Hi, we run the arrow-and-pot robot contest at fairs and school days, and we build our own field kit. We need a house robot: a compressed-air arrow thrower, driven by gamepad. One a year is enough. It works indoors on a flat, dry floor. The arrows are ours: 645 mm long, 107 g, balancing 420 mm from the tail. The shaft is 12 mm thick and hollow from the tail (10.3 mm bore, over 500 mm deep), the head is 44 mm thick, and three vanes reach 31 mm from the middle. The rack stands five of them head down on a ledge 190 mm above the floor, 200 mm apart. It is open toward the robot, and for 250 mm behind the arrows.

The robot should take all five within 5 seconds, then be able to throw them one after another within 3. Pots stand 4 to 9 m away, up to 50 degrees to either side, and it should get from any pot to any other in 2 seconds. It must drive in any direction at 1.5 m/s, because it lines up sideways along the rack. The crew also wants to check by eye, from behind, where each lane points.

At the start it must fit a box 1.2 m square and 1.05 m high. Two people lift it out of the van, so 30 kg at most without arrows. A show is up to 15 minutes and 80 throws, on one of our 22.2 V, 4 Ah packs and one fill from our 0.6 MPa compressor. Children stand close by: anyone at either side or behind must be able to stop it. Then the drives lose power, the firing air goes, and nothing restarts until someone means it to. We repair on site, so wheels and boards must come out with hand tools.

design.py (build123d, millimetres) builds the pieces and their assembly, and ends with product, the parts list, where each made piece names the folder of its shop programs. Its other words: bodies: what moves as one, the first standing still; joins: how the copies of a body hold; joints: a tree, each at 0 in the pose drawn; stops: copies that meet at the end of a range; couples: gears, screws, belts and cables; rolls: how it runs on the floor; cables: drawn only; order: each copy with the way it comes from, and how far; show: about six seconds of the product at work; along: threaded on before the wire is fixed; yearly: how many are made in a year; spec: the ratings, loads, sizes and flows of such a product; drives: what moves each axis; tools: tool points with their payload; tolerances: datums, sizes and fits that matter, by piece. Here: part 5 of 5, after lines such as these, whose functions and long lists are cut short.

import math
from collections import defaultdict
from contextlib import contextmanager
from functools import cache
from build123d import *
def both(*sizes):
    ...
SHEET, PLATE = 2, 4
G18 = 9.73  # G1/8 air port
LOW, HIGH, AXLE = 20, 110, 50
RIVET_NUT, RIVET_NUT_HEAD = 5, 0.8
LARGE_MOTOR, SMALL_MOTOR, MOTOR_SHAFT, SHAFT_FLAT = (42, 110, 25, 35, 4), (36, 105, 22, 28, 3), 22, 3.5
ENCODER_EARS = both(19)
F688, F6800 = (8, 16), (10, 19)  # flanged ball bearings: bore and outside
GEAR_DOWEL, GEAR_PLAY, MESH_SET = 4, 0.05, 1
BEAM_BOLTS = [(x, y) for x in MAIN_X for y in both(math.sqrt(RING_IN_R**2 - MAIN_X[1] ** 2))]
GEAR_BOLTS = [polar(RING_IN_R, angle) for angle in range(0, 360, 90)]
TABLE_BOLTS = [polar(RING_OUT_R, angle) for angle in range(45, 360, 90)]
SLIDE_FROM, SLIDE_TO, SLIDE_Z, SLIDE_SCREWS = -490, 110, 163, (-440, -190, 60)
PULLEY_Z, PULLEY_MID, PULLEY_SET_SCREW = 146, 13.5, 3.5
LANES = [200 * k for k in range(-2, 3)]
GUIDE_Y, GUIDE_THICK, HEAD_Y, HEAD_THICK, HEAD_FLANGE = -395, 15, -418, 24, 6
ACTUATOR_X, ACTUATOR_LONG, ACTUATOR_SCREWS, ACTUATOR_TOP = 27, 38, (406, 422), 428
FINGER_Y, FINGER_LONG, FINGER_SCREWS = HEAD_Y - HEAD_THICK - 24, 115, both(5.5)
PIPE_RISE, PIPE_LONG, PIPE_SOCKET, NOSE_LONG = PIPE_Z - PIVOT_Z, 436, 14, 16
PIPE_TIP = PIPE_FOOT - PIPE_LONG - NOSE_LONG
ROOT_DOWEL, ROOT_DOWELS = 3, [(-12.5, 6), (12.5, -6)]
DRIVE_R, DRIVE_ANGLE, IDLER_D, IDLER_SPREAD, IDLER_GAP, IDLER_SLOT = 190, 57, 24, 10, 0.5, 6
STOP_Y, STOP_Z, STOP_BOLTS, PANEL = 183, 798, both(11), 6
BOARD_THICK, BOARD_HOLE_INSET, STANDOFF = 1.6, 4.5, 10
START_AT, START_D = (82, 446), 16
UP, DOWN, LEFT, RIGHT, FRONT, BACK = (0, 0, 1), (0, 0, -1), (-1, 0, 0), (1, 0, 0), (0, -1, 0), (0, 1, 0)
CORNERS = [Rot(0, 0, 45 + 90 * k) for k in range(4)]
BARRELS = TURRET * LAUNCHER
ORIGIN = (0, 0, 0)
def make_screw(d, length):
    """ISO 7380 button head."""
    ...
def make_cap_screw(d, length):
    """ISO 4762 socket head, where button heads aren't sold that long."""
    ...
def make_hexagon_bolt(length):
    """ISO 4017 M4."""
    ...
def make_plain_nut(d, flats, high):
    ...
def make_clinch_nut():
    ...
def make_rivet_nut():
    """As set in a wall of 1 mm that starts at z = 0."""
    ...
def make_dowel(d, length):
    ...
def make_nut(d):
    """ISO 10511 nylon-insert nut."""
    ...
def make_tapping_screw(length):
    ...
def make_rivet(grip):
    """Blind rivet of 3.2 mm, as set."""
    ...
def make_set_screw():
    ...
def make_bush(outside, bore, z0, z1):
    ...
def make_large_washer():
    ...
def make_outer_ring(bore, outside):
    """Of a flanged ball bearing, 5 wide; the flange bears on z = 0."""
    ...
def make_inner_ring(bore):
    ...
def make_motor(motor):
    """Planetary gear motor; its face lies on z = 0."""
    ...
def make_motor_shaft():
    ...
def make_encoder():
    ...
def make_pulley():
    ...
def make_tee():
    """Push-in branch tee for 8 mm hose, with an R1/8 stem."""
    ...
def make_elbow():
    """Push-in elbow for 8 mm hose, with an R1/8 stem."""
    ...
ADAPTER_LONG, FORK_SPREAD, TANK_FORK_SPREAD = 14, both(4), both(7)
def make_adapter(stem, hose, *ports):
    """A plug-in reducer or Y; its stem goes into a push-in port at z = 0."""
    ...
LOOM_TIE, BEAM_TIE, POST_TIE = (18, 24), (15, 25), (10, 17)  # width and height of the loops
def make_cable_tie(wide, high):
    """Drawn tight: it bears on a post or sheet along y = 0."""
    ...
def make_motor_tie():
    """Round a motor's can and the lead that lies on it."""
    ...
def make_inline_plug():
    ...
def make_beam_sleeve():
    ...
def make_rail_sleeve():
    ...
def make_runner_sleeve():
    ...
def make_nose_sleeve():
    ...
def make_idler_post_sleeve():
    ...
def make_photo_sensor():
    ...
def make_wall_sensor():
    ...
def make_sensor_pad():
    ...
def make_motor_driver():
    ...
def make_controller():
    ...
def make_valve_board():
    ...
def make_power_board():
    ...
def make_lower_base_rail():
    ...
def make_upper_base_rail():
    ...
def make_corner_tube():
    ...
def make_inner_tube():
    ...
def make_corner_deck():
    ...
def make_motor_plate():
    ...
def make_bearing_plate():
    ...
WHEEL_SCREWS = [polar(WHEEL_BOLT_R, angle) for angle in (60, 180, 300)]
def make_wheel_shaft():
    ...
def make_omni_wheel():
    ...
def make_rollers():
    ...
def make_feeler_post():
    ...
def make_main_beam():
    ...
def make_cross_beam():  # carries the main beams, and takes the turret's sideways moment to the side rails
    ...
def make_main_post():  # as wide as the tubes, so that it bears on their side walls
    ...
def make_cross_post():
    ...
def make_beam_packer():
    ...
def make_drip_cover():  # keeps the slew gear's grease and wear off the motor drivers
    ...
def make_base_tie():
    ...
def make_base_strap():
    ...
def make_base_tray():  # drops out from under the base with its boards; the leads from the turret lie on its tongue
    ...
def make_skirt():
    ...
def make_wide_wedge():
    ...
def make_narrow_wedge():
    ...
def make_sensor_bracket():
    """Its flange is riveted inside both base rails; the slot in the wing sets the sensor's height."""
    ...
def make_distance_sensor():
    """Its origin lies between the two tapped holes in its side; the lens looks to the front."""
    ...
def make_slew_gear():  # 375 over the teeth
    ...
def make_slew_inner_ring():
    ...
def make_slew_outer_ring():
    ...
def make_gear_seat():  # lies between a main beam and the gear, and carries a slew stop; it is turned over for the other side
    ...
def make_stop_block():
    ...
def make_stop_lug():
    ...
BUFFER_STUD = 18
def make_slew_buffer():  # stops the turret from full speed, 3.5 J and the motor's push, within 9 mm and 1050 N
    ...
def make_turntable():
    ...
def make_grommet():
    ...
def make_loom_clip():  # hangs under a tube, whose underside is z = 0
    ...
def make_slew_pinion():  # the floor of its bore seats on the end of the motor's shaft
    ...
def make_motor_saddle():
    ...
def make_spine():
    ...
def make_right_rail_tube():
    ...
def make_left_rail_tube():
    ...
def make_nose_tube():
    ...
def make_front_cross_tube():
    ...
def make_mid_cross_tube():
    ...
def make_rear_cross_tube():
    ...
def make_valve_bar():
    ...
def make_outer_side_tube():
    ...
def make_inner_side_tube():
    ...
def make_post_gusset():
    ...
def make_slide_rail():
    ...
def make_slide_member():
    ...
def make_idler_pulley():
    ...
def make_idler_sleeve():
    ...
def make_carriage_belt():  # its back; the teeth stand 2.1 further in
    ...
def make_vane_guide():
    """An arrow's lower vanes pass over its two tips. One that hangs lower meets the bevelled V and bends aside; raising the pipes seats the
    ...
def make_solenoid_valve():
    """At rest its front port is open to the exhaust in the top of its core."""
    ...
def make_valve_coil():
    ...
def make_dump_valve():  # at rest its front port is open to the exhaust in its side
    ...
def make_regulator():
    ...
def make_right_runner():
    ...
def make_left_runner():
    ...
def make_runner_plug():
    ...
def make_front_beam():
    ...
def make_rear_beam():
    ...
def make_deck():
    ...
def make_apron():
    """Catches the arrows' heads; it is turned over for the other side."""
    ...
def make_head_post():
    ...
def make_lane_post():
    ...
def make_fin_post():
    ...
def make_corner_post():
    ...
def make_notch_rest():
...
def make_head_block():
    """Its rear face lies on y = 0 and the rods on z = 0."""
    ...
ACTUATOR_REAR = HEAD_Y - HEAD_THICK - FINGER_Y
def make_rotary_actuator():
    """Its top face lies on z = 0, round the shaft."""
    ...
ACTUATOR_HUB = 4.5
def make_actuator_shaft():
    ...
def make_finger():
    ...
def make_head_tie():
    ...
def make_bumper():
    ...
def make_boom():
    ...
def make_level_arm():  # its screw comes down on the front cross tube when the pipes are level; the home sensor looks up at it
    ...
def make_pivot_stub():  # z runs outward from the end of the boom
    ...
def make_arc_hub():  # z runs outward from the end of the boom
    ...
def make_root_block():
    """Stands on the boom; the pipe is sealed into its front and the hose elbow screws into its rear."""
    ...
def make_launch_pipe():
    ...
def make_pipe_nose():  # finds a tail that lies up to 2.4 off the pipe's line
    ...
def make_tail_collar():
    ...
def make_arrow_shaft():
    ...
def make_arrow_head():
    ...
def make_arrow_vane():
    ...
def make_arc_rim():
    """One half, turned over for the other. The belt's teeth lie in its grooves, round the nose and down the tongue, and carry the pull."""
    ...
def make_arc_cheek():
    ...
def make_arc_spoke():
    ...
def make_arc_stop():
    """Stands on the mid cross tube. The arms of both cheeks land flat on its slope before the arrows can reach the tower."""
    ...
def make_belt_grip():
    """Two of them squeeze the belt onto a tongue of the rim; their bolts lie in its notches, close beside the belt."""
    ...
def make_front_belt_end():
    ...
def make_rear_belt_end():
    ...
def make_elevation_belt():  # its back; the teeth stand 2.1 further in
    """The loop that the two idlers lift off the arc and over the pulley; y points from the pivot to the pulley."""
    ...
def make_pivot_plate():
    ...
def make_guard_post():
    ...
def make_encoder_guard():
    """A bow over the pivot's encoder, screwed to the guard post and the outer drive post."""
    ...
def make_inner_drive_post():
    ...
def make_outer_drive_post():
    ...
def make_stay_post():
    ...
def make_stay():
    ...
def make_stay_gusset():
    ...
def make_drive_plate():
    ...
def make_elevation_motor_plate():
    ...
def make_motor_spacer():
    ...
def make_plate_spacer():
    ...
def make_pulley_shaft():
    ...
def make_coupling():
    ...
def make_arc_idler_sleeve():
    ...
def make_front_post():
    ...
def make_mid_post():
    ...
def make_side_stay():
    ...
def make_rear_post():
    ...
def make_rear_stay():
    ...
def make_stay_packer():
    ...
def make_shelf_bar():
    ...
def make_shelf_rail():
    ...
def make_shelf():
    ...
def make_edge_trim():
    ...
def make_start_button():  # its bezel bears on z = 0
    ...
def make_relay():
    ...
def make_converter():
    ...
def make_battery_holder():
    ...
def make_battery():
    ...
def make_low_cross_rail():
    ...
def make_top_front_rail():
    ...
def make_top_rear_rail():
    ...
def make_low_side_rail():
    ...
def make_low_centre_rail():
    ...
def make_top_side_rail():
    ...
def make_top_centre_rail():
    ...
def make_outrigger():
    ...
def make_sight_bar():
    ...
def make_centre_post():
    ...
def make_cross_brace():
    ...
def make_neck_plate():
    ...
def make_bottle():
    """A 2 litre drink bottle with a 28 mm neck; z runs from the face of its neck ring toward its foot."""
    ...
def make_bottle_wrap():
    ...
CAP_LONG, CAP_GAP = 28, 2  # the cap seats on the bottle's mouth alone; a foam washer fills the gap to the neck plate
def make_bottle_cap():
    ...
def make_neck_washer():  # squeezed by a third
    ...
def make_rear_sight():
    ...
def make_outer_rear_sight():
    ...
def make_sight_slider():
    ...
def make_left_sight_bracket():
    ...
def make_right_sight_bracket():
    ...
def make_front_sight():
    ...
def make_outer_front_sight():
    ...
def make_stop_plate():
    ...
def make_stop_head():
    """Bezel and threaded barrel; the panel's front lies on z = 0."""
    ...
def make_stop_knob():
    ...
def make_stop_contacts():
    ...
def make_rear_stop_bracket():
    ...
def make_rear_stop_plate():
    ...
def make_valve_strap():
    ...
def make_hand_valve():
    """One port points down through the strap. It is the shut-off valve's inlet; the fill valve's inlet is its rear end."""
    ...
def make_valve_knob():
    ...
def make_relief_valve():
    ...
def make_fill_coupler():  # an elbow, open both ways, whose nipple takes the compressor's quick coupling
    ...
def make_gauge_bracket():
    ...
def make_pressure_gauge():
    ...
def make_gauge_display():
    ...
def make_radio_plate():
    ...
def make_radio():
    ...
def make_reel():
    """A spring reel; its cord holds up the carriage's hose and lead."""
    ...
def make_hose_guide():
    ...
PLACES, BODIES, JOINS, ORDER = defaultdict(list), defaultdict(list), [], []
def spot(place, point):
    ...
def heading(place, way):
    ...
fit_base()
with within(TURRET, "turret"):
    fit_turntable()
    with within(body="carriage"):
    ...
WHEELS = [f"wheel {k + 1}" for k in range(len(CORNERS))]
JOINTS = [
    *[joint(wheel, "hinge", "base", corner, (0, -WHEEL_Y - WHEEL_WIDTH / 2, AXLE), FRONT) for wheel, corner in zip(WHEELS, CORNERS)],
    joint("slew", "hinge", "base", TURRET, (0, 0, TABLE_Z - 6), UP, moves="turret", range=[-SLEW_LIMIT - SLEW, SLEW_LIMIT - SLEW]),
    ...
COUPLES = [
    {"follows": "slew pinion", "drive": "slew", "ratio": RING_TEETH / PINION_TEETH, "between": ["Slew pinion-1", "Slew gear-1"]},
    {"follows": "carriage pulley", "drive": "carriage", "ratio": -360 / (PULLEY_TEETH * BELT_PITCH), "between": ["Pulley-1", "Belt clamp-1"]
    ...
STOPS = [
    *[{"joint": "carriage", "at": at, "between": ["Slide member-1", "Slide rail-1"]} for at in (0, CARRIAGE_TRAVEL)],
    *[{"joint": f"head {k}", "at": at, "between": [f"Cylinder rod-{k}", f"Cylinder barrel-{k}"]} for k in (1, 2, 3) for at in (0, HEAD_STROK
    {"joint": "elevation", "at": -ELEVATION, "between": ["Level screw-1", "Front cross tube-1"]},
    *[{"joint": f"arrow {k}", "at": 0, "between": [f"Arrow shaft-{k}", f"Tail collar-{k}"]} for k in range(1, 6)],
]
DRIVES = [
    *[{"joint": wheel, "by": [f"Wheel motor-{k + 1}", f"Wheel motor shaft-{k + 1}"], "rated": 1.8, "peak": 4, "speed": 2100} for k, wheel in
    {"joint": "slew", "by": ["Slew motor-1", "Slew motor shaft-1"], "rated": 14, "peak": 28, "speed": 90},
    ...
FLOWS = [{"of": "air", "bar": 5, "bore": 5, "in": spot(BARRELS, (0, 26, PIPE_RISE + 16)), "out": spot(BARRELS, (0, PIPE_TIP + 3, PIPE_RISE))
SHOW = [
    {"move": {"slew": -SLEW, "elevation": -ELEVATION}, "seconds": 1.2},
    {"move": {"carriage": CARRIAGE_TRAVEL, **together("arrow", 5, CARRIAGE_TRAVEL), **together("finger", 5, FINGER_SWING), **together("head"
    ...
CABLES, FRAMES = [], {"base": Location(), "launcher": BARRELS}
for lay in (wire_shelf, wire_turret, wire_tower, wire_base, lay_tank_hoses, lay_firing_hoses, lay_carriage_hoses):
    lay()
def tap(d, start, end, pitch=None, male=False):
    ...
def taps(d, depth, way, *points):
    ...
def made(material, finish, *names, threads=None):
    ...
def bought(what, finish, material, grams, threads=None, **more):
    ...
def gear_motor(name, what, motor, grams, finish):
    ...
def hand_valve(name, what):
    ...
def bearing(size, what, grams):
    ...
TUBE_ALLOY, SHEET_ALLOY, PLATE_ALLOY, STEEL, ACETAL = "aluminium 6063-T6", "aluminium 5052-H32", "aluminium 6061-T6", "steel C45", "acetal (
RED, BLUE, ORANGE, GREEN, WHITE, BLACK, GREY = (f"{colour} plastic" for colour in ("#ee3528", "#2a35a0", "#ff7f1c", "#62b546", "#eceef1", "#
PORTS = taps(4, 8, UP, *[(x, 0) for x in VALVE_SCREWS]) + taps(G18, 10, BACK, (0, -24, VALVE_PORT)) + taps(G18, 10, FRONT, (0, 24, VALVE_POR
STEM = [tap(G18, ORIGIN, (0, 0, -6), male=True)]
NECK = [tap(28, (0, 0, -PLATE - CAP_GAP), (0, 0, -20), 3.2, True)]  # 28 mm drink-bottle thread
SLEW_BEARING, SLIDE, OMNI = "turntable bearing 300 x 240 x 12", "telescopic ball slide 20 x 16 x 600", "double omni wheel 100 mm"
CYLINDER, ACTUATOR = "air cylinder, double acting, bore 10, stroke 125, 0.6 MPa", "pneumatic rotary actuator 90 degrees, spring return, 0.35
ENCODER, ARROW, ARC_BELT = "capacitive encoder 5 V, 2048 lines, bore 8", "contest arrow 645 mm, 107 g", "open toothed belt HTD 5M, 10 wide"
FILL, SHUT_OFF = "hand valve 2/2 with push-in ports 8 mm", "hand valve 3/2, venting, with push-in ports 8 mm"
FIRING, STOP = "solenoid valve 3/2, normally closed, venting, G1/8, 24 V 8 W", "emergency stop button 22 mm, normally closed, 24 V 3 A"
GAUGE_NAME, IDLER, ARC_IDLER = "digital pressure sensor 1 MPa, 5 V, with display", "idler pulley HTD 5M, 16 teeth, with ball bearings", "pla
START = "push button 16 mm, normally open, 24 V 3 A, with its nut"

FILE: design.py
PIECES = {
    **made(TUBE_ALLOY, "aluminium", "Lower base rail", "Upper base rail", "Corner tube", "Inner tube", "Main beam", "Cross beam", "Base tie", "Spine", "Left rail tube", "Right rail tube", "Nose tube"),
    **made(TUBE_ALLOY, "aluminium", "Front cross tube", "Mid cross tube", "Rear cross tube", "Valve bar", "Outer side tube", "Inner side tube", "Left runner", "Right runner", "Front beam", "Rear beam"),
    **made(TUBE_ALLOY, "aluminium", "Head post", "Lane post", "Fin post", "Corner post", "Guide rod", "Boom", "Arc spoke", "Guard post", "Inner drive post", "Outer drive post"),
    **made(TUBE_ALLOY, "aluminium", "Stay post", "Stay", "Rear stay", "Side stay", "Front post", "Mid post", "Rear post", "Shelf bar", "Shelf rail", "Low cross rail", "Top front rail", "Top rear rail"),
    **made(TUBE_ALLOY, "aluminium", "Low side rail", "Low centre rail", "Top side rail", "Top centre rail", "Outrigger", "Sight bar", "Centre post"),
    **made(TUBE_ALLOY, "aluminium", "Beam sleeve", "Rail sleeve", "Runner sleeve", "Nose sleeve", "Idler post sleeve"),
    **made(SHEET_ALLOY, "aluminium", "Corner deck", "Base strap", "Base tray", "Sensor bracket", "Motor saddle", "Post gusset", "Guide strip", "Head tie", "Belt grip"),
    **made(SHEET_ALLOY, "aluminium", "Stay gusset", "Shelf", "Cross brace", "Valve strap", "Belt keeper"),
    **made(PLATE_ALLOY, "aluminium", "Motor plate", "Turntable", "Drive plate", "Elevation motor plate", "Pivot stub", "Arc hub"),
    **made(PLATE_ALLOY, "aluminium", "Bearing plate", threads=taps(3, PLATE, UP, *[(x, AXLE) for x in ENCODER_EARS])),
    **made(PLATE_ALLOY, "aluminium", "Pivot plate", threads=taps(3, PLATE, UP, *[(x, 0, -PLATE / 2) for x in ENCODER_EARS])),
    **made(PLATE_ALLOY, "aluminium", "Feeler post", "Motor spacer", "Plate spacer", "Root block", "Pipe nose"),
    **made(PLATE_ALLOY, "aluminium", "Main post", "Cross post", "Beam packer", "Gear seat", "Stop block", "Stop lug", "Level arm", "Stay packer"),
    **made("aluminium 7075-T6", "aluminium", "Slew gear"),
    **made(STEEL, "blackened steel", "Wheel shaft", "Slew pinion", "Pulley shaft"),
    **made("stainless steel 304", "stainless steel", "Launch pipe"),
    **made(ACETAL, WHITE, "Lattice plate", "Front guide", "Rear guide", "Finger", "Arc cheek", "Sensor pad"),
    **made("PP", WHITE, "Deck", "Apron", "Lane fin", "Side wall", "Drip cover"),
    **made("PC", "clear", "Skirt", "Left wall rail", "Right wall rail"),
    **made("MDF", "MDF", "Notch rest", "Neck plate"),
    **made("plywood", "plywood", "Rear stop plate"),
    **made(ACETAL, "#f2cf1d plastic", "Stop plate"),
    **made("PETG", BLUE, "Wide wedge", "Narrow wedge", "Wall clip", "Tail collar", "Blue bumper"),
    **made("PETG", RED, "Vane guide", "Head block", "Arc rim", "Rear sight", "Outer rear sight"),
    **made("PETG", ORANGE, "Battery holder", "Front sight", "Outer front sight"),
    **made("PETG", GREEN, "Encoder guard", "Left sight bracket", "Right sight bracket", "Rear stop bracket", "Radio plate", "Hose guide"),
    **made("PETG", GREY, "Sight slider", "Belt clamp", "Loom clip", "Gauge bracket", "Arc stop"),
    "Orange bumper": {"folder": "blue_bumper", "material": "PETG", "finish": ORANGE},
    **made("FR4", "#1f7a46 plastic", "Motor driver", "Controller", "Valve board", "Power board"),
    **gear_motor("Wheel", "planetary gear motor 42 mm, 24 V 80 W, 19:1", LARGE_MOTOR, 560, "dark grey paint"),
    **gear_motor("Slew", "planetary gear motor 36 mm with encoder, 24 V 35 W, 27:1", SMALL_MOTOR, 390, "black paint"),
    **gear_motor("Carriage", "planetary gear motor 36 mm with encoder, 24 V 35 W, 14:1", SMALL_MOTOR, 390, "black paint"),
    **gear_motor("Elevation", "planetary gear motor 36 mm, 24 V 35 W, 71:1", SMALL_MOTOR, 410, "black paint"),
    **bearing("F688", "F688ZZ 8 x 16 x 5", 4.4),
    **bearing("F6800", "F6800ZZ 10 x 19 x 5", 6),
    "Omni wheel": bought(OMNI, BLACK, "PA6", 150, taps(4, 12, UP, *WHEEL_SCREWS)),
    "Omni rollers": bought(OMNI, "#85888c rubber", "TPU", 50),
    "Encoder": bought(ENCODER, GREY, "PBT-GF30", 13),
    "Encoder sleeve": bought(ENCODER, BLACK, "PA6", 1),
    "Slew bearing inner ring": bought(SLEW_BEARING, "aluminium", PLATE_ALLOY, 370, taps(5, 10, UP, *BEAM_BOLTS, *GEAR_BOLTS)),
    "Slew bearing outer ring": bought(SLEW_BEARING, "aluminium", PLATE_ALLOY, 400, taps(5, 10, DOWN, *[(*at, 12) for at in TABLE_BOLTS])),
    "Slew buffer": bought("rubber buffer 25 x 20 with M6 stud", "black rubber", "rubber NR", 20, [tap(6, ORIGIN, (0, 0, -BUFFER_STUD), male=True)]),
    "Distance sensor": bought("laser distance sensor 10 m, 5 V 0.7 W, analogue output", BLACK, "PBT-GF30", 70, taps(4, 10, LEFT, *[(0, 0, z) for z in both(12)])),
    "Photo sensor": bought("reflective photo sensor 5 V, as home switch", BLACK, "PC", 4),
    "Wall sensor": bought("reflective photo sensor 5 V, side view, 300 mm", BLACK, "PC", 4),
    "Slide rail": bought(SLIDE, "aluminium", TUBE_ALLOY, 250, taps(3, 6, RIGHT, *[(0, y, 0) for y in SLIDE_SCREWS])),
    "Slide member": bought(SLIDE, "aluminium", TUBE_ALLOY, 160, taps(3, 7, LEFT, *[(16, y, 0) for y in SLIDE_SCREWS])),
    "Runner plug": bought("tube end plug 20 x 20", BLACK, "HDPE", 3),
    "Pulley": bought("toothed pulley HTD 5M, 16 teeth, bore 8", "aluminium", PLATE_ALLOY, 17, [tap(4, (9, 0, PULLEY_SET_SCREW), (4, 0, PULLEY_SET_SCREW))]),
    "Idler pulley": bought(IDLER, "aluminium", PLATE_ALLOY, 14),
    "Idler sleeve": bought(IDLER, "steel", STEEL, 10),
    "Arc idler": bought(ARC_IDLER, "steel", STEEL, 28),
    "Arc idler sleeve": bought(ARC_IDLER, "steel", STEEL, 5),
    "Carriage belt": bought("toothed belt HTD 5M, 1160 long, 10 wide", "black rubber", "rubber CR", 35),
    "Elevation belt": bought(ARC_BELT, "black rubber", "rubber CR", 5),
    "Front belt end": bought(ARC_BELT, "black rubber", "rubber CR", 5),
    "Rear belt end": bought(ARC_BELT, "black rubber", "rubber CR", 5),
    "Coupling": bought("Oldham clamp coupling 20 x 26, bores 8", "aluminium", PLATE_ALLOY, 17),
    "Cylinder barrel": bought(CYLINDER, "stainless steel", "stainless steel 304", 42, [tap(8, ORIGIN, (0, 0, -10), 1, True), *taps(5, 3.5, BACK, *[(0, -6, z) for z in CYLINDER_PORTS])]),  # nose M8 x 1
    "Cylinder rod": bought(CYLINDER, "chrome", "stainless steel 304", 19, [tap(4, (0, 0, HEAD_Y - GUIDE_Y + 5), (0, 0, HEAD_Y - GUIDE_Y - 7), male=True)]),
    "Flow control": bought("flow control elbow M5 for 4 mm hose", BLACK, "PBT-GF30", 4, [tap(5, ORIGIN, (0, 0, -3), male=True)]),
    "Rotary actuator": bought(ACTUATOR, "aluminium", PLATE_ALLOY, 55, [thread for y, way in ((ACTUATOR_REAR, FRONT), (ACTUATOR_REAR - ACTUATOR_LONG, BACK)) for thread in taps(3, 9, way, *[(0, y, z - ACTUATOR_TOP) for z in ACTUATOR_SCREWS])]),
    "Actuator shaft": bought(ACTUATOR, "steel", STEEL, 8, taps(3, ACTUATOR_HUB - 0.1, DOWN, *[(x, 0, ACTUATOR_HUB) for x in FINGER_SCREWS])),
    "Hose junction": bought("push-in junction block, three lines of 4 mm", BLACK, "PBT-GF30", 9),
    "Gauge reducer": bought("plug-in reducer 8 to 4 mm", BLACK, "PBT-GF30", 2),
    "Carriage reducer": bought("plug-in reducer 8 to 6 mm", BLACK, "PBT-GF30", 2),
    "Valve fork": bought("plug-in Y 6 mm to twice 4 mm", BLACK, "PBT-GF30", 3),
    "Finger fork": bought("plug-in Y 4 mm", BLACK, "PBT-GF30", 2),
    "Tank fork": bought("plug-in Y 8 mm", BLACK, "PBT-GF30", 6),
    "Blanking plug": bought("push-in plug 8 mm", BLACK, "PP", 1),
    "Fill coupler": bought("plug-in elbow 8 mm with open quick-coupling nipple", "steel", "brass C360", 25),
    **{f"{kind} tie": bought("cable tie 3 x 150", WHITE, "PA6", 0.4, flexible=True) for kind in ("Cable", "Beam", "Post", "Motor")},
    **{f"{kind} plug": bought("inline plug and socket, two poles, 24 V 10 A", finish, "PA6", 5) for kind, finish in (("Inline", "#9cc0e4 plastic"), ("Slew", ORANGE))},
    "Grommet": bought("grommet for a 30 mm hole in 5 mm plate", "black rubber", "rubber EPDM", 4),
    "Edge trim": bought("edge grommet strip for 2 mm sheet", "black rubber", "rubber EPDM", 3),
    "Large washer": bought("large washer ISO 7093 M3", "zinc steel", STEEL, 0.3),
    "Port plug": bought("push-in plug 4 mm", BLACK, "PP", 0.3),
    "Pick-up valve": bought("solenoid valve 5/3, exhaust centre, 24 V 1 W, push-in ports 4 mm", GREY, PLATE_ALLOY, 60),
    "Finger valve": bought("solenoid valve 5/3, closed centre, 24 V 1 W, push-in ports 4 mm", GREY, PLATE_ALLOY, 60),
    "Pick-up regulator": bought("inline air regulator 0.1 to 0.6 MPa, push-in ports 6 mm", BLACK, "PBT-GF30", 20),
    "Firing valve": bought(FIRING, "stainless steel", "stainless steel 304", 170, PORTS),
    "Dump valve": bought("pilot-operated solenoid valve 3/2, normally closed, venting, G1/8, 0.8 MPa, 24 V 3 W", GREY, PLATE_ALLOY, 130, PORTS),
    "Valve coil": bought(FIRING, BLACK, "PBT-GF30", 190),
    "Pressure regulator": bought("electronic pressure regulator 0.5 MPa, set by 0 to 5 V, venting without current, G1/8, 24 V 3 W", GREY, PLATE_ALLOY, 330, PORTS),
    "Hose tee": bought("push-in branch tee R1/8 for 8 mm hose", BLACK, "PBT-GF30", 14, STEM),
    "Hose elbow": bought("push-in elbow R1/8 for 8 mm hose", BLACK, "PBT-GF30", 11, STEM),
    "Blue bottle": bought("carbonated-drink bottle 2 L, 0.6 MPa", "#5f88cf plastic", "PET", 55, NECK),
    "Amber bottle": bought("carbonated-drink bottle 2 L, amber, 0.6 MPa", "#e6cf9f plastic", "PET", 55, NECK),
    "Bottle wrap": bought("bubble film, taped", "clear", "foam", 20),
    "Neck washer": bought("foam washer 28 x 35 x 3", "black rubber", "foam", 0.2),
    "Bottle cap": bought("bottle cap with gasket and G1/8 port", "#cc2a24 plastic", "PP", 14, [tap(28, (0, 0, CAP_GAP), (0, 0, 16), 3.2), tap(G18, (0, 0, CAP_LONG), (0, 0, 16))]),
    **hand_valve("Fill", FILL),
    **hand_valve("Shut-off", SHUT_OFF),
    "Relief valve": bought("plug-in relief valve 0.6 MPa, 8 mm", "brass", "brass C360", 15),
    "Pressure gauge": bought(GAUGE_NAME, "#3c3c4c plastic", "PBT-GF30", 60, taps(3, 8, UP, *[(x, 8) for x in both(14)])),
    "Gauge display": bought(GAUGE_NAME, "#c4c6c4 plastic", "PC", 1),
    "Stop button head": bought(STOP, "chrome", "zinc", 22, [tap(22, (0, 0, -PANEL), (0, 0, -14), 1, True)]),
    "Stop button knob": bought(STOP, "#a3141f plastic", "PC", 10),
    "Stop button contacts": bought(STOP, GREY, "PA6", 22, [tap(22, (0, 0, -PANEL), (0, 0, -16), 1)]),
    "Start button": bought(START, "#1f9e48 plastic", "PC", 10, [tap(START_D, (0, 0, -SHEET), (0, 0, -12), 1, True)]),
    "Start button nut": bought(START, "chrome", "zinc", 3, [tap(START_D, ORIGIN, (0, 0, 3), 1)]),
    "Stop relay": bought("power relay, normally open, 24 V 60 A, coil 24 V 2 W", "#8d9096 plastic", "PBT-GF30", 110),
    "Logic converter": bought("DC-DC converter, 18 to 30 V in, 5 V 5 A out", BLACK, PLATE_ALLOY, 110),
    "Battery": bought("lithium polymer battery 22.2 V 4 Ah with protection board, thermistor and XT60 plug", "#5c5c58 plastic", "PVC", 600),
    "Radio receiver": bought("gamepad receiver module 2.4 GHz, 5 V", BLACK, "ABS", 9, taps(3, 7.5, BACK, (-40, 0, 0), (-14, 0, 0))),
    "Cord reel": bought("spring cord reel 34 mm", "#c283bd plastic", "ABS", 12),
    "Arrow shaft": bought(ARROW, "#222222 plastic", "PA6-GF30", 52, prop=True),  # the contest supplies the arrows; their materials are estimates
    "Arrow head": bought(ARROW, "#f4f4f4 plastic", "silicone", 49, prop=True),
    "Arrow vane": bought(ARROW, "#d9822b plastic", "TPU", 2, prop=True),
    "Rivet": bought("blind rivet 3.2 x 6", "aluminium", SHEET_ALLOY, 0.3, set=True),
    "Long rivet": bought("blind rivet 3.2 x 14", "aluminium", SHEET_ALLOY, 0.5, set=True),
    "Rivet nut": bought("blind rivet nut M3 x 9", "zinc steel", STEEL, 0.8, taps(3, 6.5 + RIVET_NUT_HEAD, UP, (0, 0, -RIVET_NUT_HEAD)), set=True),
    "Set screw": {"bought": "ISO4026 M4x5"},
    "Level screw": {"bought": "ISO4017 M4x35", "finish": "zinc steel"},
    "Level nut": {"bought": "ISO4032 M4"},
    "Gear dowel": {"bought": "ISO2338 4x12"},
    "Root dowel": {"bought": "ISO2338 3x26"},
    "Clinch nut": {"bought": "CLINCH M3"},
    "Standoff": {"bought": f"STANDOFF M3x{STANDOFF}"},
    "Threaded insert": {"bought": "INSERT M4x8"},
    **{name: {"bought": f"ISO7380 {name.split()[-1]}", "finish": "zinc steel"} for name in PLACES if name.startswith("Screw")},
    **{name: {"bought": f"ISO4762 {name.split()[-1]}", "finish": "zinc steel"} for name in PLACES if name.startswith("Cap screw")},
    **{name: {"bought": f"ISO10511 {name.split()[-1]}"} for name in PLACES if name.startswith("Lock nut")},
    **{name: {"bought": f"TAPPING 2.9x{name.split()[-1]}", "finish": "zinc steel"} for name in PLACES if name.startswith("Tapping")},
}

if __name__ == "__main__":
    assembly = Compound(
        children=[
            *[at * make_corner_deck() for at in PLACES["Corner deck"]],  # Corner deck
            *[at * make_corner_tube() for at in PLACES["Corner tube"]],  # Corner tube
            *[at * make_inner_tube() for at in PLACES["Inner tube"]],  # Inner tube
            *[at * make_lower_base_rail() for at in PLACES["Lower base rail"]],  # Lower base rail
            *[at * make_motor_plate() for at in PLACES["Motor plate"]],  # Motor plate
            *[at * make_motor(LARGE_MOTOR) for at in PLACES["Wheel motor"]],  # Wheel motor
            *[at * make_motor_shaft() for at in PLACES["Wheel motor shaft"]],  # Wheel motor shaft
            *[at * make_wheel_shaft() for at in PLACES["Wheel shaft"]],  # Wheel shaft
            *[at * make_omni_wheel() for at in PLACES["Omni wheel"]],  # Omni wheel
            *[at * make_rollers() for at in PLACES["Omni rollers"]],  # Omni rollers
            *[at * make_bearing_plate() for at in PLACES["Bearing plate"]],  # Bearing plate
            *[at * make_outer_ring(*F688) for at in PLACES["Bearing F688 outer ring"]],  # Bearing F688 outer ring
            *[at * make_inner_ring(F688[0]) for at in PLACES["Bearing F688 inner ring"]],  # Bearing F688 inner ring
            *[at * make_encoder() for at in PLACES["Encoder"]],  # Encoder
            *[at * make_bush(14, 7.98, 0.5, 8.5) for at in PLACES["Encoder sleeve"]],  # Encoder sleeve
            *[at * make_upper_base_rail() for at in PLACES["Upper base rail"]],  # Upper base rail
            *[at * make_feeler_post() for at in PLACES["Feeler post"]],  # Feeler post
            *[at * make_main_beam() for at in PLACES["Main beam"]],  # Main beam
            *[at * make_cross_beam() for at in PLACES["Cross beam"]],  # Cross beam
            *[at * make_main_post() for at in PLACES["Main post"]],  # Main post
            *[at * make_cross_post() for at in PLACES["Cross post"]],  # Cross post
            *[at * make_beam_packer() for at in PLACES["Beam packer"]],  # Beam packer
            *[at * make_drip_cover() for at in PLACES["Drip cover"]],  # Drip cover
            *[at * make_gear_seat() for at in PLACES["Gear seat"]],  # Gear seat
            *[at * make_stop_block() for at in PLACES["Stop block"]],  # Stop block
            *[at * make_large_washer() for at in PLACES["Large washer"]],  # Large washer
            *[at * make_slew_inner_ring() for at in PLACES["Slew bearing inner ring"]],  # Slew bearing inner ring
            *[at * make_slew_outer_ring() for at in PLACES["Slew bearing outer ring"]],  # Slew bearing outer ring
            *[at * make_slew_gear() for at in PLACES["Slew gear"]],  # Slew gear
            *[at * make_dowel(GEAR_DOWEL, 12) for at in PLACES["Gear dowel"]],  # Gear dowel
            *[at * make_slew_buffer() for at in PLACES["Slew buffer"]],  # Slew buffer
            *[at * make_base_tie() for at in PLACES["Base tie"]],  # Base tie
            *[at * make_base_tray() for at in PLACES["Base tray"]],  # Base tray
            *[at * make_motor_driver() for at in PLACES["Motor driver"]],  # Motor driver
            *[at * make_controller() for at in PLACES["Controller"]],  # Controller
            *[at * make_base_strap() for at in PLACES["Base strap"]],  # Base strap
            *[at * make_sensor_bracket() for at in PLACES["Sensor bracket"]],  # Sensor bracket
            *[at * make_distance_sensor() for at in PLACES["Distance sensor"]],  # Distance sensor
            *[at * make_sensor_pad() for at in PLACES["Sensor pad"]],  # Sensor pad
            *[at * make_wall_sensor() for at in PLACES["Wall sensor"]],  # Wall sensor
            *[at * make_wide_wedge() for at in PLACES["Wide wedge"]],  # Wide wedge
            *[at * make_narrow_wedge() for at in PLACES["Narrow wedge"]],  # Narrow wedge
            *[at * make_skirt() for at in PLACES["Skirt"]],  # Skirt
            *[at * make_turntable() for at in PLACES["Turntable"]],  # Turntable
            *[at * make_grommet() for at in PLACES["Grommet"]],  # Grommet

            *[at * make_stop_lug() for at in PLACES["Stop lug"]],  # Stop lug
            *[at * make_loom_clip() for at in PLACES["Loom clip"]],  # Loom clip
            *[at * make_photo_sensor() for at in PLACES["Photo sensor"]],
            *[at * make_motor(SMALL_MOTOR) for at in PLACES["Slew motor"]],  # Slew motor
            *[at * make_motor_shaft() for at in PLACES["Slew motor shaft"]],  # Slew motor shaft
            *[at * make_slew_pinion() for at in PLACES["Slew pinion"]],  # Slew pinion
            *[at * make_motor_saddle() for at in PLACES["Motor saddle"]],  # Motor saddle
            *[at * make_motor(SMALL_MOTOR) for at in PLACES["Carriage motor"]],  # Carriage motor
            *[at * make_motor_shaft() for at in PLACES["Carriage motor shaft"]],  # Carriage motor shaft
            *[at * make_pulley() for at in PLACES["Pulley"]],  # Pulley
            *[at * make_spine() for at in PLACES["Spine"]],  # Spine
            *[at * make_rail_sleeve() for at in PLACES["Rail sleeve"]],  # Rail sleeve
            *[at * make_left_rail_tube() for at in PLACES["Left rail tube"]],  # Left rail tube
            *[at * make_slide_rail() for at in PLACES["Slide rail"]],  # Slide rail
            *[at * make_slide_member() for at in PLACES["Slide member"]],  # Slide member
            *[at * make_right_rail_tube() for at in PLACES["Right rail tube"]],  # Right rail tube
            *[at * make_nose_tube() for at in PLACES["Nose tube"]],  # Nose tube
            *[at * make_nose_sleeve() for at in PLACES["Nose sleeve"]],  # Nose sleeve
            *[at * make_idler_post_sleeve() for at in PLACES["Idler post sleeve"]],  # Idler post sleeve
            *[at * make_idler_sleeve() for at in PLACES["Idler sleeve"]],  # Idler sleeve
            *[at * make_idler_pulley() for at in PLACES["Idler pulley"]],  # Idler pulley
            *[at * make_carriage_belt() for at in PLACES["Carriage belt"]],  # Carriage belt
            *[at * make_front_cross_tube() for at in PLACES["Front cross tube"]],  # Front cross tube
            *[at * make_mid_cross_tube() for at in PLACES["Mid cross tube"]],  # Mid cross tube
            *[at * make_rear_cross_tube() for at in PLACES["Rear cross tube"]],  # Rear cross tube
            *[at * make_beam_sleeve() for at in PLACES["Beam sleeve"]],  # Beam sleeve
            *[at * make_valve_bar() for at in PLACES["Valve bar"]],  # Valve bar
            *[at * make_solenoid_valve() for at in PLACES["Firing valve"]],  # Firing valve
            *[at * make_dump_valve() for at in PLACES["Dump valve"]],  # Dump valve
            *[at * make_valve_coil() for at in PLACES["Valve coil"]],  # Valve coil
            *[at * make_elbow() for at in PLACES["Hose elbow"]],  # Hose elbow
            *[at * make_tee() for at in PLACES["Hose tee"]],  # Hose tee
            *[at * make_regulator() for at in PLACES["Pressure regulator"]],  # Pressure regulator
            *[at * make_adapter(8, 6, 0) for at in PLACES["Carriage reducer"]],  # Carriage reducer
            *[at * make_outer_side_tube() for at in PLACES["Outer side tube"]],  # Outer side tube
            *[at * make_inner_side_tube() for at in PLACES["Inner side tube"]],  # Inner side tube
            *[at * make_arc_stop() for at in PLACES["Arc stop"]],  # Arc stop
            *[at * make_vane_guide() for at in PLACES["Vane guide"]],  # Vane guide
            *[at * make_left_runner() for at in PLACES["Left runner"]],  # Left runner
            *[at * make_runner_plug() for at in PLACES["Runner plug"]],  # Runner plug
            *[at * make_runner_sleeve() for at in PLACES["Runner sleeve"]],  # Runner sleeve
            *[at * make_right_runner() for at in PLACES["Right runner"]],  # Right runner
            *[at * make_deck() for at in PLACES["Deck"]],  # Deck
            *[at * make_front_beam() for at in PLACES["Front beam"]],  # Front beam
            *[at * make_rear_beam() for at in PLACES["Rear beam"]],  # Rear beam
            *[at * make_apron() for at in PLACES["Apron"]],  # Apron
            *[at * make_belt_clamp() for at in PLACES["Belt clamp"]],  # Belt clamp
            *[at * make_junction() for at in PLACES["Hose junction"]],  # Hose junction
            *[at * make_adapter(4, 4, *FORK_SPREAD) for at in PLACES["Finger fork"]],  # Finger fork
            *[at * make_port_plug(4) for at in PLACES["Port plug"]],  # Port plug
            *[at * make_pilot_valve() for at in PLACES["Pick-up valve"]],  # Pick-up valve
            *[at * make_pilot_valve() for at in PLACES["Finger valve"]],  # Finger valve
            *[at * make_pilot_regulator() for at in PLACES["Pick-up regulator"]],  # Pick-up regulator
            *[at * make_adapter(6, 4, *FORK_SPREAD) for at in PLACES["Valve fork"]],  # Valve fork
            *[at * make_cable_tie(*LOOM_TIE) for at in PLACES["Cable tie"]],  # Cable tie
            *[at * make_cable_tie(*BEAM_TIE) for at in PLACES["Beam tie"]],  # Beam tie
            *[at * make_cable_tie(*POST_TIE) for at in PLACES["Post tie"]],  # Post tie
            *[at * make_motor_tie() for at in PLACES["Motor tie"]],  # Motor tie
            *[at * make_inline_plug() for at in PLACES["Inline plug"]],  # Inline plug
            *[at * make_inline_plug() for at in PLACES["Slew plug"]],  # Slew plug
            *[at * make_corner_post() for at in PLACES["Corner post"]],  # Corner post
            *[at * make_head_post() for at in PLACES["Head post"]],  # Head post
            *[at * make_lane_fin() for at in PLACES["Lane fin"]],  # Lane fin
            *[at * make_fin_post() for at in PLACES["Fin post"]],  # Fin post
            *[at * make_lane_post() for at in PLACES["Lane post"]],  # Lane post
            *[at * make_notch_rest() for at in PLACES["Notch rest"]],  # Notch rest
            *[at * make_guide_strip() for at in PLACES["Guide strip"]],  # Guide strip
            *[at * make_rear_guide() for at in PLACES["Rear guide"]],  # Rear guide
            *[at * make_lattice_plate() for at in PLACES["Lattice plate"]],  # Lattice plate
            *[at * make_front_guide() for at in PLACES["Front guide"]],  # Front guide
            *[at * make_cylinder_barrel() for at in PLACES["Cylinder barrel"]],  # Cylinder barrel
            *[at * make_cylinder_rod() for at in PLACES["Cylinder rod"]],  # Cylinder rod
            *[at * make_flow_control() for at in PLACES["Flow control"]],  # Flow control
            *[at * make_head_block() for at in PLACES["Head block"]],  # Head block
            *[at * make_bush(5, 4, -8, 0) for at in PLACES["Threaded insert"]],  # Threaded insert
            *[at * make_guide_rod() for at in PLACES["Guide rod"]],  # Guide rod
            *[at * make_finger() for at in PLACES["Finger"]],  # Finger
            *[at * make_rotary_actuator() for at in PLACES["Rotary actuator"]],  # Rotary actuator
            *[at * make_actuator_shaft() for at in PLACES["Actuator shaft"]],  # Actuator shaft
            *[at * make_head_tie() for at in PLACES["Head tie"]],  # Head tie
            *[at * make_bumper() for at in PLACES["Blue bumper"]],  # Blue bumper
            *[at * make_bumper() for at in PLACES["Orange bumper"]],  # Orange bumper
            *[at * make_wall_clip() for at in PLACES["Wall clip"]],  # Wall clip
            *[at * make_side_wall() for at in PLACES["Side wall"]],  # Side wall
            *[at * make_left_wall_rail() for at in PLACES["Left wall rail"]],  # Left wall rail
            *[at * make_right_wall_rail() for at in PLACES["Right wall rail"]],  # Right wall rail
            *[at * make_belt_keeper() for at in PLACES["Belt keeper"]],  # Belt keeper
            *[at * make_clinch_nut() for at in PLACES["Clinch nut"]],  # Clinch nut
            *[at * make_rivet_nut() for at in PLACES["Rivet nut"]],  # Rivet nut
            *[at * make_pivot_plate() for at in PLACES["Pivot plate"]],  # Pivot plate
            *[at * make_outer_ring(*F6800) for at in PLACES["Bearing F6800 outer ring"]],  # Bearing F6800 outer ring
            *[at * make_inner_ring(F6800[0]) for at in PLACES["Bearing F6800 inner ring"]],  # Bearing F6800 inner ring
            *[at * make_boom() for at in PLACES["Boom"]],  # Boom
            *[at * make_pivot_stub() for at in PLACES["Pivot stub"]],  # Pivot stub
            *[at * make_arc_rim() for at in PLACES["Arc rim"]],  # Arc rim
            *[at * make_arc_spoke() for at in PLACES["Arc spoke"]],  # Arc spoke
            *[at * make_arc_hub() for at in PLACES["Arc hub"]],  # Arc hub
            *[at * make_arc_cheek() for at in PLACES["Arc cheek"]],  # Arc cheek
            *[at * make_front_belt_end() for at in PLACES["Front belt end"]],  # Front belt end
            *[at * make_belt_grip() for at in PLACES["Belt grip"]],  # Belt grip
            *[at * make_rear_belt_end() for at in PLACES["Rear belt end"]],  # Rear belt end
            *[at * make_root_block() for at in PLACES["Root block"]],  # Root block
            *[at * make_dowel(ROOT_DOWEL, 26) for at in PLACES["Root dowel"]],  # Root dowel
            *[at * make_level_arm() for at in PLACES["Level arm"]],  # Level arm
            *[at * make_hexagon_bolt(35) for at in PLACES["Level screw"]],  # Level screw
            *[at * make_plain_nut(4, 7, 3.2) for at in PLACES["Level nut"]],  # Level nut
            *[at * make_launch_pipe() for at in PLACES["Launch pipe"]],  # Launch pipe
            *[at * make_pipe_nose() for at in PLACES["Pipe nose"]],  # Pipe nose
            *[at * make_tail_collar() for at in PLACES["Tail collar"]],  # Tail collar
            *[at * make_inner_drive_post() for at in PLACES["Inner drive post"]],  # Inner drive post
            *[at * make_post_gusset() for at in PLACES["Post gusset"]],  # Post gusset
            *[at * make_outer_drive_post() for at in PLACES["Outer drive post"]],  # Outer drive post
            *[at * make_stay_post() for at in PLACES["Stay post"]],  # Stay post
            *[at * make_stay_gusset() for at in PLACES["Stay gusset"]],  # Stay gusset
            *[at * make_drive_plate() for at in PLACES["Drive plate"]],  # Drive plate
            *[at * make_motor_spacer() for at in PLACES["Motor spacer"]],  # Motor spacer
            *[at * make_pulley_shaft() for at in PLACES["Pulley shaft"]],  # Pulley shaft
            *[at * make_arc_idler_sleeve() for at in PLACES["Arc idler sleeve"]],  # Arc idler sleeve
            *[at * make_bush(IDLER_D, 5.9, -5.5, 5.5) for at in PLACES["Arc idler"]],  # Arc idler
            *[at * make_elevation_belt() for at in PLACES["Elevation belt"]],  # Elevation belt
            *[at * make_plate_spacer() for at in PLACES["Plate spacer"]],  # Plate spacer
            *[at * make_coupling() for at in PLACES["Coupling"]],  # Coupling
            *[at * make_elevation_motor_plate() for at in PLACES["Elevation motor plate"]],  # Elevation motor plate
            *[at * make_motor(SMALL_MOTOR) for at in PLACES["Elevation motor"]],  # Elevation motor
            *[at * make_motor_shaft() for at in PLACES["Elevation motor shaft"]],  # Elevation motor shaft
            *[at * make_stay() for at in PLACES["Stay"]],  # Stay
            *[at * make_guard_post() for at in PLACES["Guard post"]],  # Guard post
            *[at * make_encoder_guard() for at in PLACES["Encoder guard"]],  # Encoder guard
            *[at * make_front_post() for at in PLACES["Front post"]],  # Front post
            *[at * make_mid_post() for at in PLACES["Mid post"]],  # Mid post
            *[at * make_rear_post() for at in PLACES["Rear post"]],  # Rear post
            *[at * make_side_stay() for at in PLACES["Side stay"]],  # Side stay
            *[at * make_rear_stay() for at in PLACES["Rear stay"]],  # Rear stay
            *[at * make_stay_packer() for at in PLACES["Stay packer"]],  # Stay packer
            *[at * make_shelf_bar() for at in PLACES["Shelf bar"]],  # Shelf bar
            *[at * make_shelf_rail() for at in PLACES["Shelf rail"]],  # Shelf rail
            *[at * make_shelf() for at in PLACES["Shelf"]],  # Shelf
            *[at * make_edge_trim() for at in PLACES["Edge trim"]],  # Edge trim
            *[at * make_valve_board() for at in PLACES["Valve board"]],  # Valve board
            *[at * make_power_board() for at in PLACES["Power board"]],  # Power board
            *[at * make_start_button() for at in PLACES["Start button"]],  # Start button
            *[at * make_plain_nut(START_D, 19, 3) for at in PLACES["Start button nut"]],  # Start button nut
            *[at * make_relay() for at in PLACES["Stop relay"]],  # Stop relay
            *[at * make_converter() for at in PLACES["Logic converter"]],  # Logic converter
            *[at * make_battery_holder() for at in PLACES["Battery holder"]],  # Battery holder
            *[at * make_low_side_rail() for at in PLACES["Low side rail"]],  # Low side rail
            *[at * make_low_cross_rail() for at in PLACES["Low cross rail"]],  # Low cross rail
            *[at * make_low_centre_rail() for at in PLACES["Low centre rail"]],  # Low centre rail
            *[at * make_hose_guide() for at in PLACES["Hose guide"]],  # Hose guide
            *[at * make_cross_brace() for at in PLACES["Cross brace"]],  # Cross brace
            *[at * make_radio_plate() for at in PLACES["Radio plate"]],  # Radio plate
            *[at * make_radio() for at in PLACES["Radio receiver"]],  # Radio receiver
            *[at * make_centre_post() for at in PLACES["Centre post"]],  # Centre post
            *[at * make_neck_plate() for at in PLACES["Neck plate"]],  # Neck plate
            *[at * make_bottle() for at in PLACES["Blue bottle"]],  # Blue bottle
            *[at * make_bottle_wrap() for at in PLACES["Bottle wrap"]],  # Bottle wrap
            *[at * make_neck_washer() for at in PLACES["Neck washer"]],  # Neck washer
            *[at * make_bottle_cap() for at in PLACES["Bottle cap"]],  # Bottle cap
            *[at * make_bottle() for at in PLACES["Amber bottle"]],  # Amber bottle
            *[at * make_top_front_rail() for at in PLACES["Top front rail"]],  # Top front rail
            *[at * make_top_centre_rail() for at in PLACES["Top centre rail"]],  # Top centre rail
            *[at * make_top_side_rail() for at in PLACES["Top side rail"]],  # Top side rail
            *[at * make_outrigger() for at in PLACES["Outrigger"]],  # Outrigger
            *[at * make_top_rear_rail() for at in PLACES["Top rear rail"]],  # Top rear rail
            *[at * make_sight_bar() for at in PLACES["Sight bar"]],  # Sight bar
            *[at * make_front_sight() for at in PLACES["Front sight"]],  # Front sight
            *[at * make_outer_front_sight() for at in PLACES["Outer front sight"]],  # Outer front sight
            *[at * make_left_sight_bracket() for at in PLACES["Left sight bracket"]],  # Left sight bracket
            *[at * make_outer_rear_sight() for at in PLACES["Outer rear sight"]],  # Outer rear sight
            *[at * make_sight_slider() for at in PLACES["Sight slider"]],  # Sight slider
            *[at * make_rear_sight() for at in PLACES["Rear sight"]],  # Rear sight
            *[at * make_right_sight_bracket() for at in PLACES["Right sight bracket"]],  # Right sight bracket
            *[at * make_valve_strap() for at in PLACES["Valve strap"]],  # Valve strap
            *[at * make_hand_valve() for at in PLACES["Fill valve"]],  # Fill valve
            *[at * make_valve_knob() for at in PLACES["Fill knob"]],  # Fill knob
            *[at * make_relief_valve() for at in PLACES["Relief valve"]],  # Relief valve
            *[at * make_fill_coupler() for at in PLACES["Fill coupler"]],  # Fill coupler
            *[at * make_adapter(8, 8, *TANK_FORK_SPREAD) for at in PLACES["Tank fork"]],  # Tank fork
            *[at * make_port_plug(8) for at in PLACES["Blanking plug"]],  # Blanking plug
            *[at * make_hand_valve() for at in PLACES["Shut-off valve"]],  # Shut-off valve
            *[at * make_valve_knob() for at in PLACES["Shut-off knob"]],  # Shut-off knob
            *[at * make_adapter(8, 4, 0) for at in PLACES["Gauge reducer"]],  # Gauge reducer
            *[at * make_gauge_bracket() for at in PLACES["Gauge bracket"]],  # Gauge bracket
            *[at * make_pressure_gauge() for at in PLACES["Pressure gauge"]],  # Pressure gauge
            *[at * make_gauge_display() for at in PLACES["Gauge display"]],  # Gauge display
            *[at * make_rear_stop_bracket() for at in PLACES["Rear stop bracket"]],  # Rear stop bracket
            *[at * make_stop_plate() for at in PLACES["Stop plate"]],  # Stop plate
            *[at * make_stop_head() for at in PLACES["Stop button head"]],  # Stop button head
            *[at * make_stop_knob() for at in PLACES["Stop button knob"]],  # Stop button knob
            *[at * make_stop_contacts() for at in PLACES["Stop button contacts"]],  # Stop button contacts
            *[at * make_rear_stop_plate() for at in PLACES["Rear stop plate"]],  # Rear stop plate
            *[at * make_reel() for at in PLACES["Cord reel"]],  # Cord reel
            *[at * make_battery() for at in PLACES["Battery"]],  # Battery
            *[at * make_arrow_shaft() for at in PLACES["Arrow shaft"]],  # Arrow shaft
            *[at * make_arrow_head() for at in PLACES["Arrow head"]],  # Arrow head
            *[at * make_arrow_vane() for at in PLACES["Arrow vane"]],  # Arrow vane
            *[at * make_cap_screw(3, 45) for at in PLACES["Cap screw M3x45"]],  # Cap screw M3x45
            *[at * make_cap_screw(4, 50) for at in PLACES["Cap screw M4x50"]],  # Cap screw M4x50
            *[at * make_nut(3) for at in PLACES["Lock nut M3"]],  # Lock nut M3
            *[at * make_nut(4) for at in PLACES["Lock nut M4"]],  # Lock nut M4
            *[at * make_nut(5) for at in PLACES["Lock nut M5"]],  # Lock nut M5
            *[at * make_rivet(10) for at in PLACES["Long rivet"]],  # Long rivet
            *[at * make_rivet(3) for at in PLACES["Rivet"]],  # Rivet
            *[at * make_screw(3, 6) for at in PLACES["Screw M3x6"]],  # Screw M3x6
            *[at * make_screw(3, 8) for at in PLACES["Screw M3x8"]],  # Screw M3x8
            *[at * make_screw(3, 10) for at in PLACES["Screw M3x10"]],  # Screw M3x10
            *[at * make_screw(3, 12) for at in PLACES["Screw M3x12"]],  # Screw M3x12
            *[at * make_screw(3, 16) for at in PLACES["Screw M3x16"]],  # Screw M3x16
            *[at * make_screw(3, 20) for at in PLACES["Screw M3x20"]],  # Screw M3x20
            *[at * make_screw(3, 25) for at in PLACES["Screw M3x25"]],  # Screw M3x25
            *[at * make_screw(3, 30) for at in PLACES["Screw M3x30"]],  # Screw M3x30
            *[at * make_screw(3, 35) for at in PLACES["Screw M3x35"]],  # Screw M3x35
            *[at * make_screw(4, 10) for at in PLACES["Screw M4x10"]],  # Screw M4x10
            *[at * make_screw(4, 12) for at in PLACES["Screw M4x12"]],  # Screw M4x12
            *[at * make_screw(4, 20) for at in PLACES["Screw M4x20"]],  # Screw M4x20
            *[at * make_screw(4, 25) for at in PLACES["Screw M4x25"]],  # Screw M4x25
            *[at * make_screw(4, 40) for at in PLACES["Screw M4x40"]],  # Screw M4x40
            *[at * make_screw(4, 45) for at in PLACES["Screw M4x45"]],  # Screw M4x45
            *[at * make_screw(5, 12) for at in PLACES["Screw M5x12"]],  # Screw M5x12
            *[at * make_screw(5, 16) for at in PLACES["Screw M5x16"]],  # Screw M5x16
            *[at * make_screw(5, 20) for at in PLACES["Screw M5x20"]],  # Screw M5x20
            *[at * make_screw(5, 40) for at in PLACES["Screw M5x40"]],  # Screw M5x40
            *[at * make_set_screw() for at in PLACES["Set screw"]],  # Set screw
            *[at * make_bush(4.2, 3, 0, STANDOFF) for at in PLACES["Standoff"]],  # Standoff
            *[at * make_tapping_screw(9.5) for at in PLACES["Tapping screw 9.5"]],  # Tapping screw 9.5
            *[at * make_tapping_screw(13) for at in PLACES["Tapping screw 13"]],  # Tapping screw 13
            *[at * make_tapping_screw(22) for at in PLACES["Tapping screw 22"]],  # Tapping screw 22
        ]
    )

product = {
    "name": "Arrow-throwing contest robot",
    "yearly": 1,
    "pieces": PIECES,
    "bodies": dict(BODIES),
    "joins": JOINS,
    "joints": JOINTS,
    "stops": STOPS,
    "couples": COUPLES,
    "drives": DRIVES,
    "rolls": {"along": heading(CORNERS[3], FRONT), "wheels": [[WHEELS[k], f"Omni rollers-{2 * k + 1}", f"Omni rollers-{2 * k + 2}"] for k in (0, 2)]},
    "tools": [{"on": f"Pipe nose-{k + 1}", "at": spot(BARRELS, (x, PIPE_TIP, PIPE_RISE)), "payload_kg": 0.107} for k, x in enumerate(LANES)],
    "cables": CABLES,
    "tolerances": {"together": [["Root block", "Boom"]]},
    "order": ORDER,
    "show": SHOW,
    "spec": {"grams": 27000, "volts": 22.2, "watts": 250, "run_hours": 0.25, "flows": FLOWS},
}
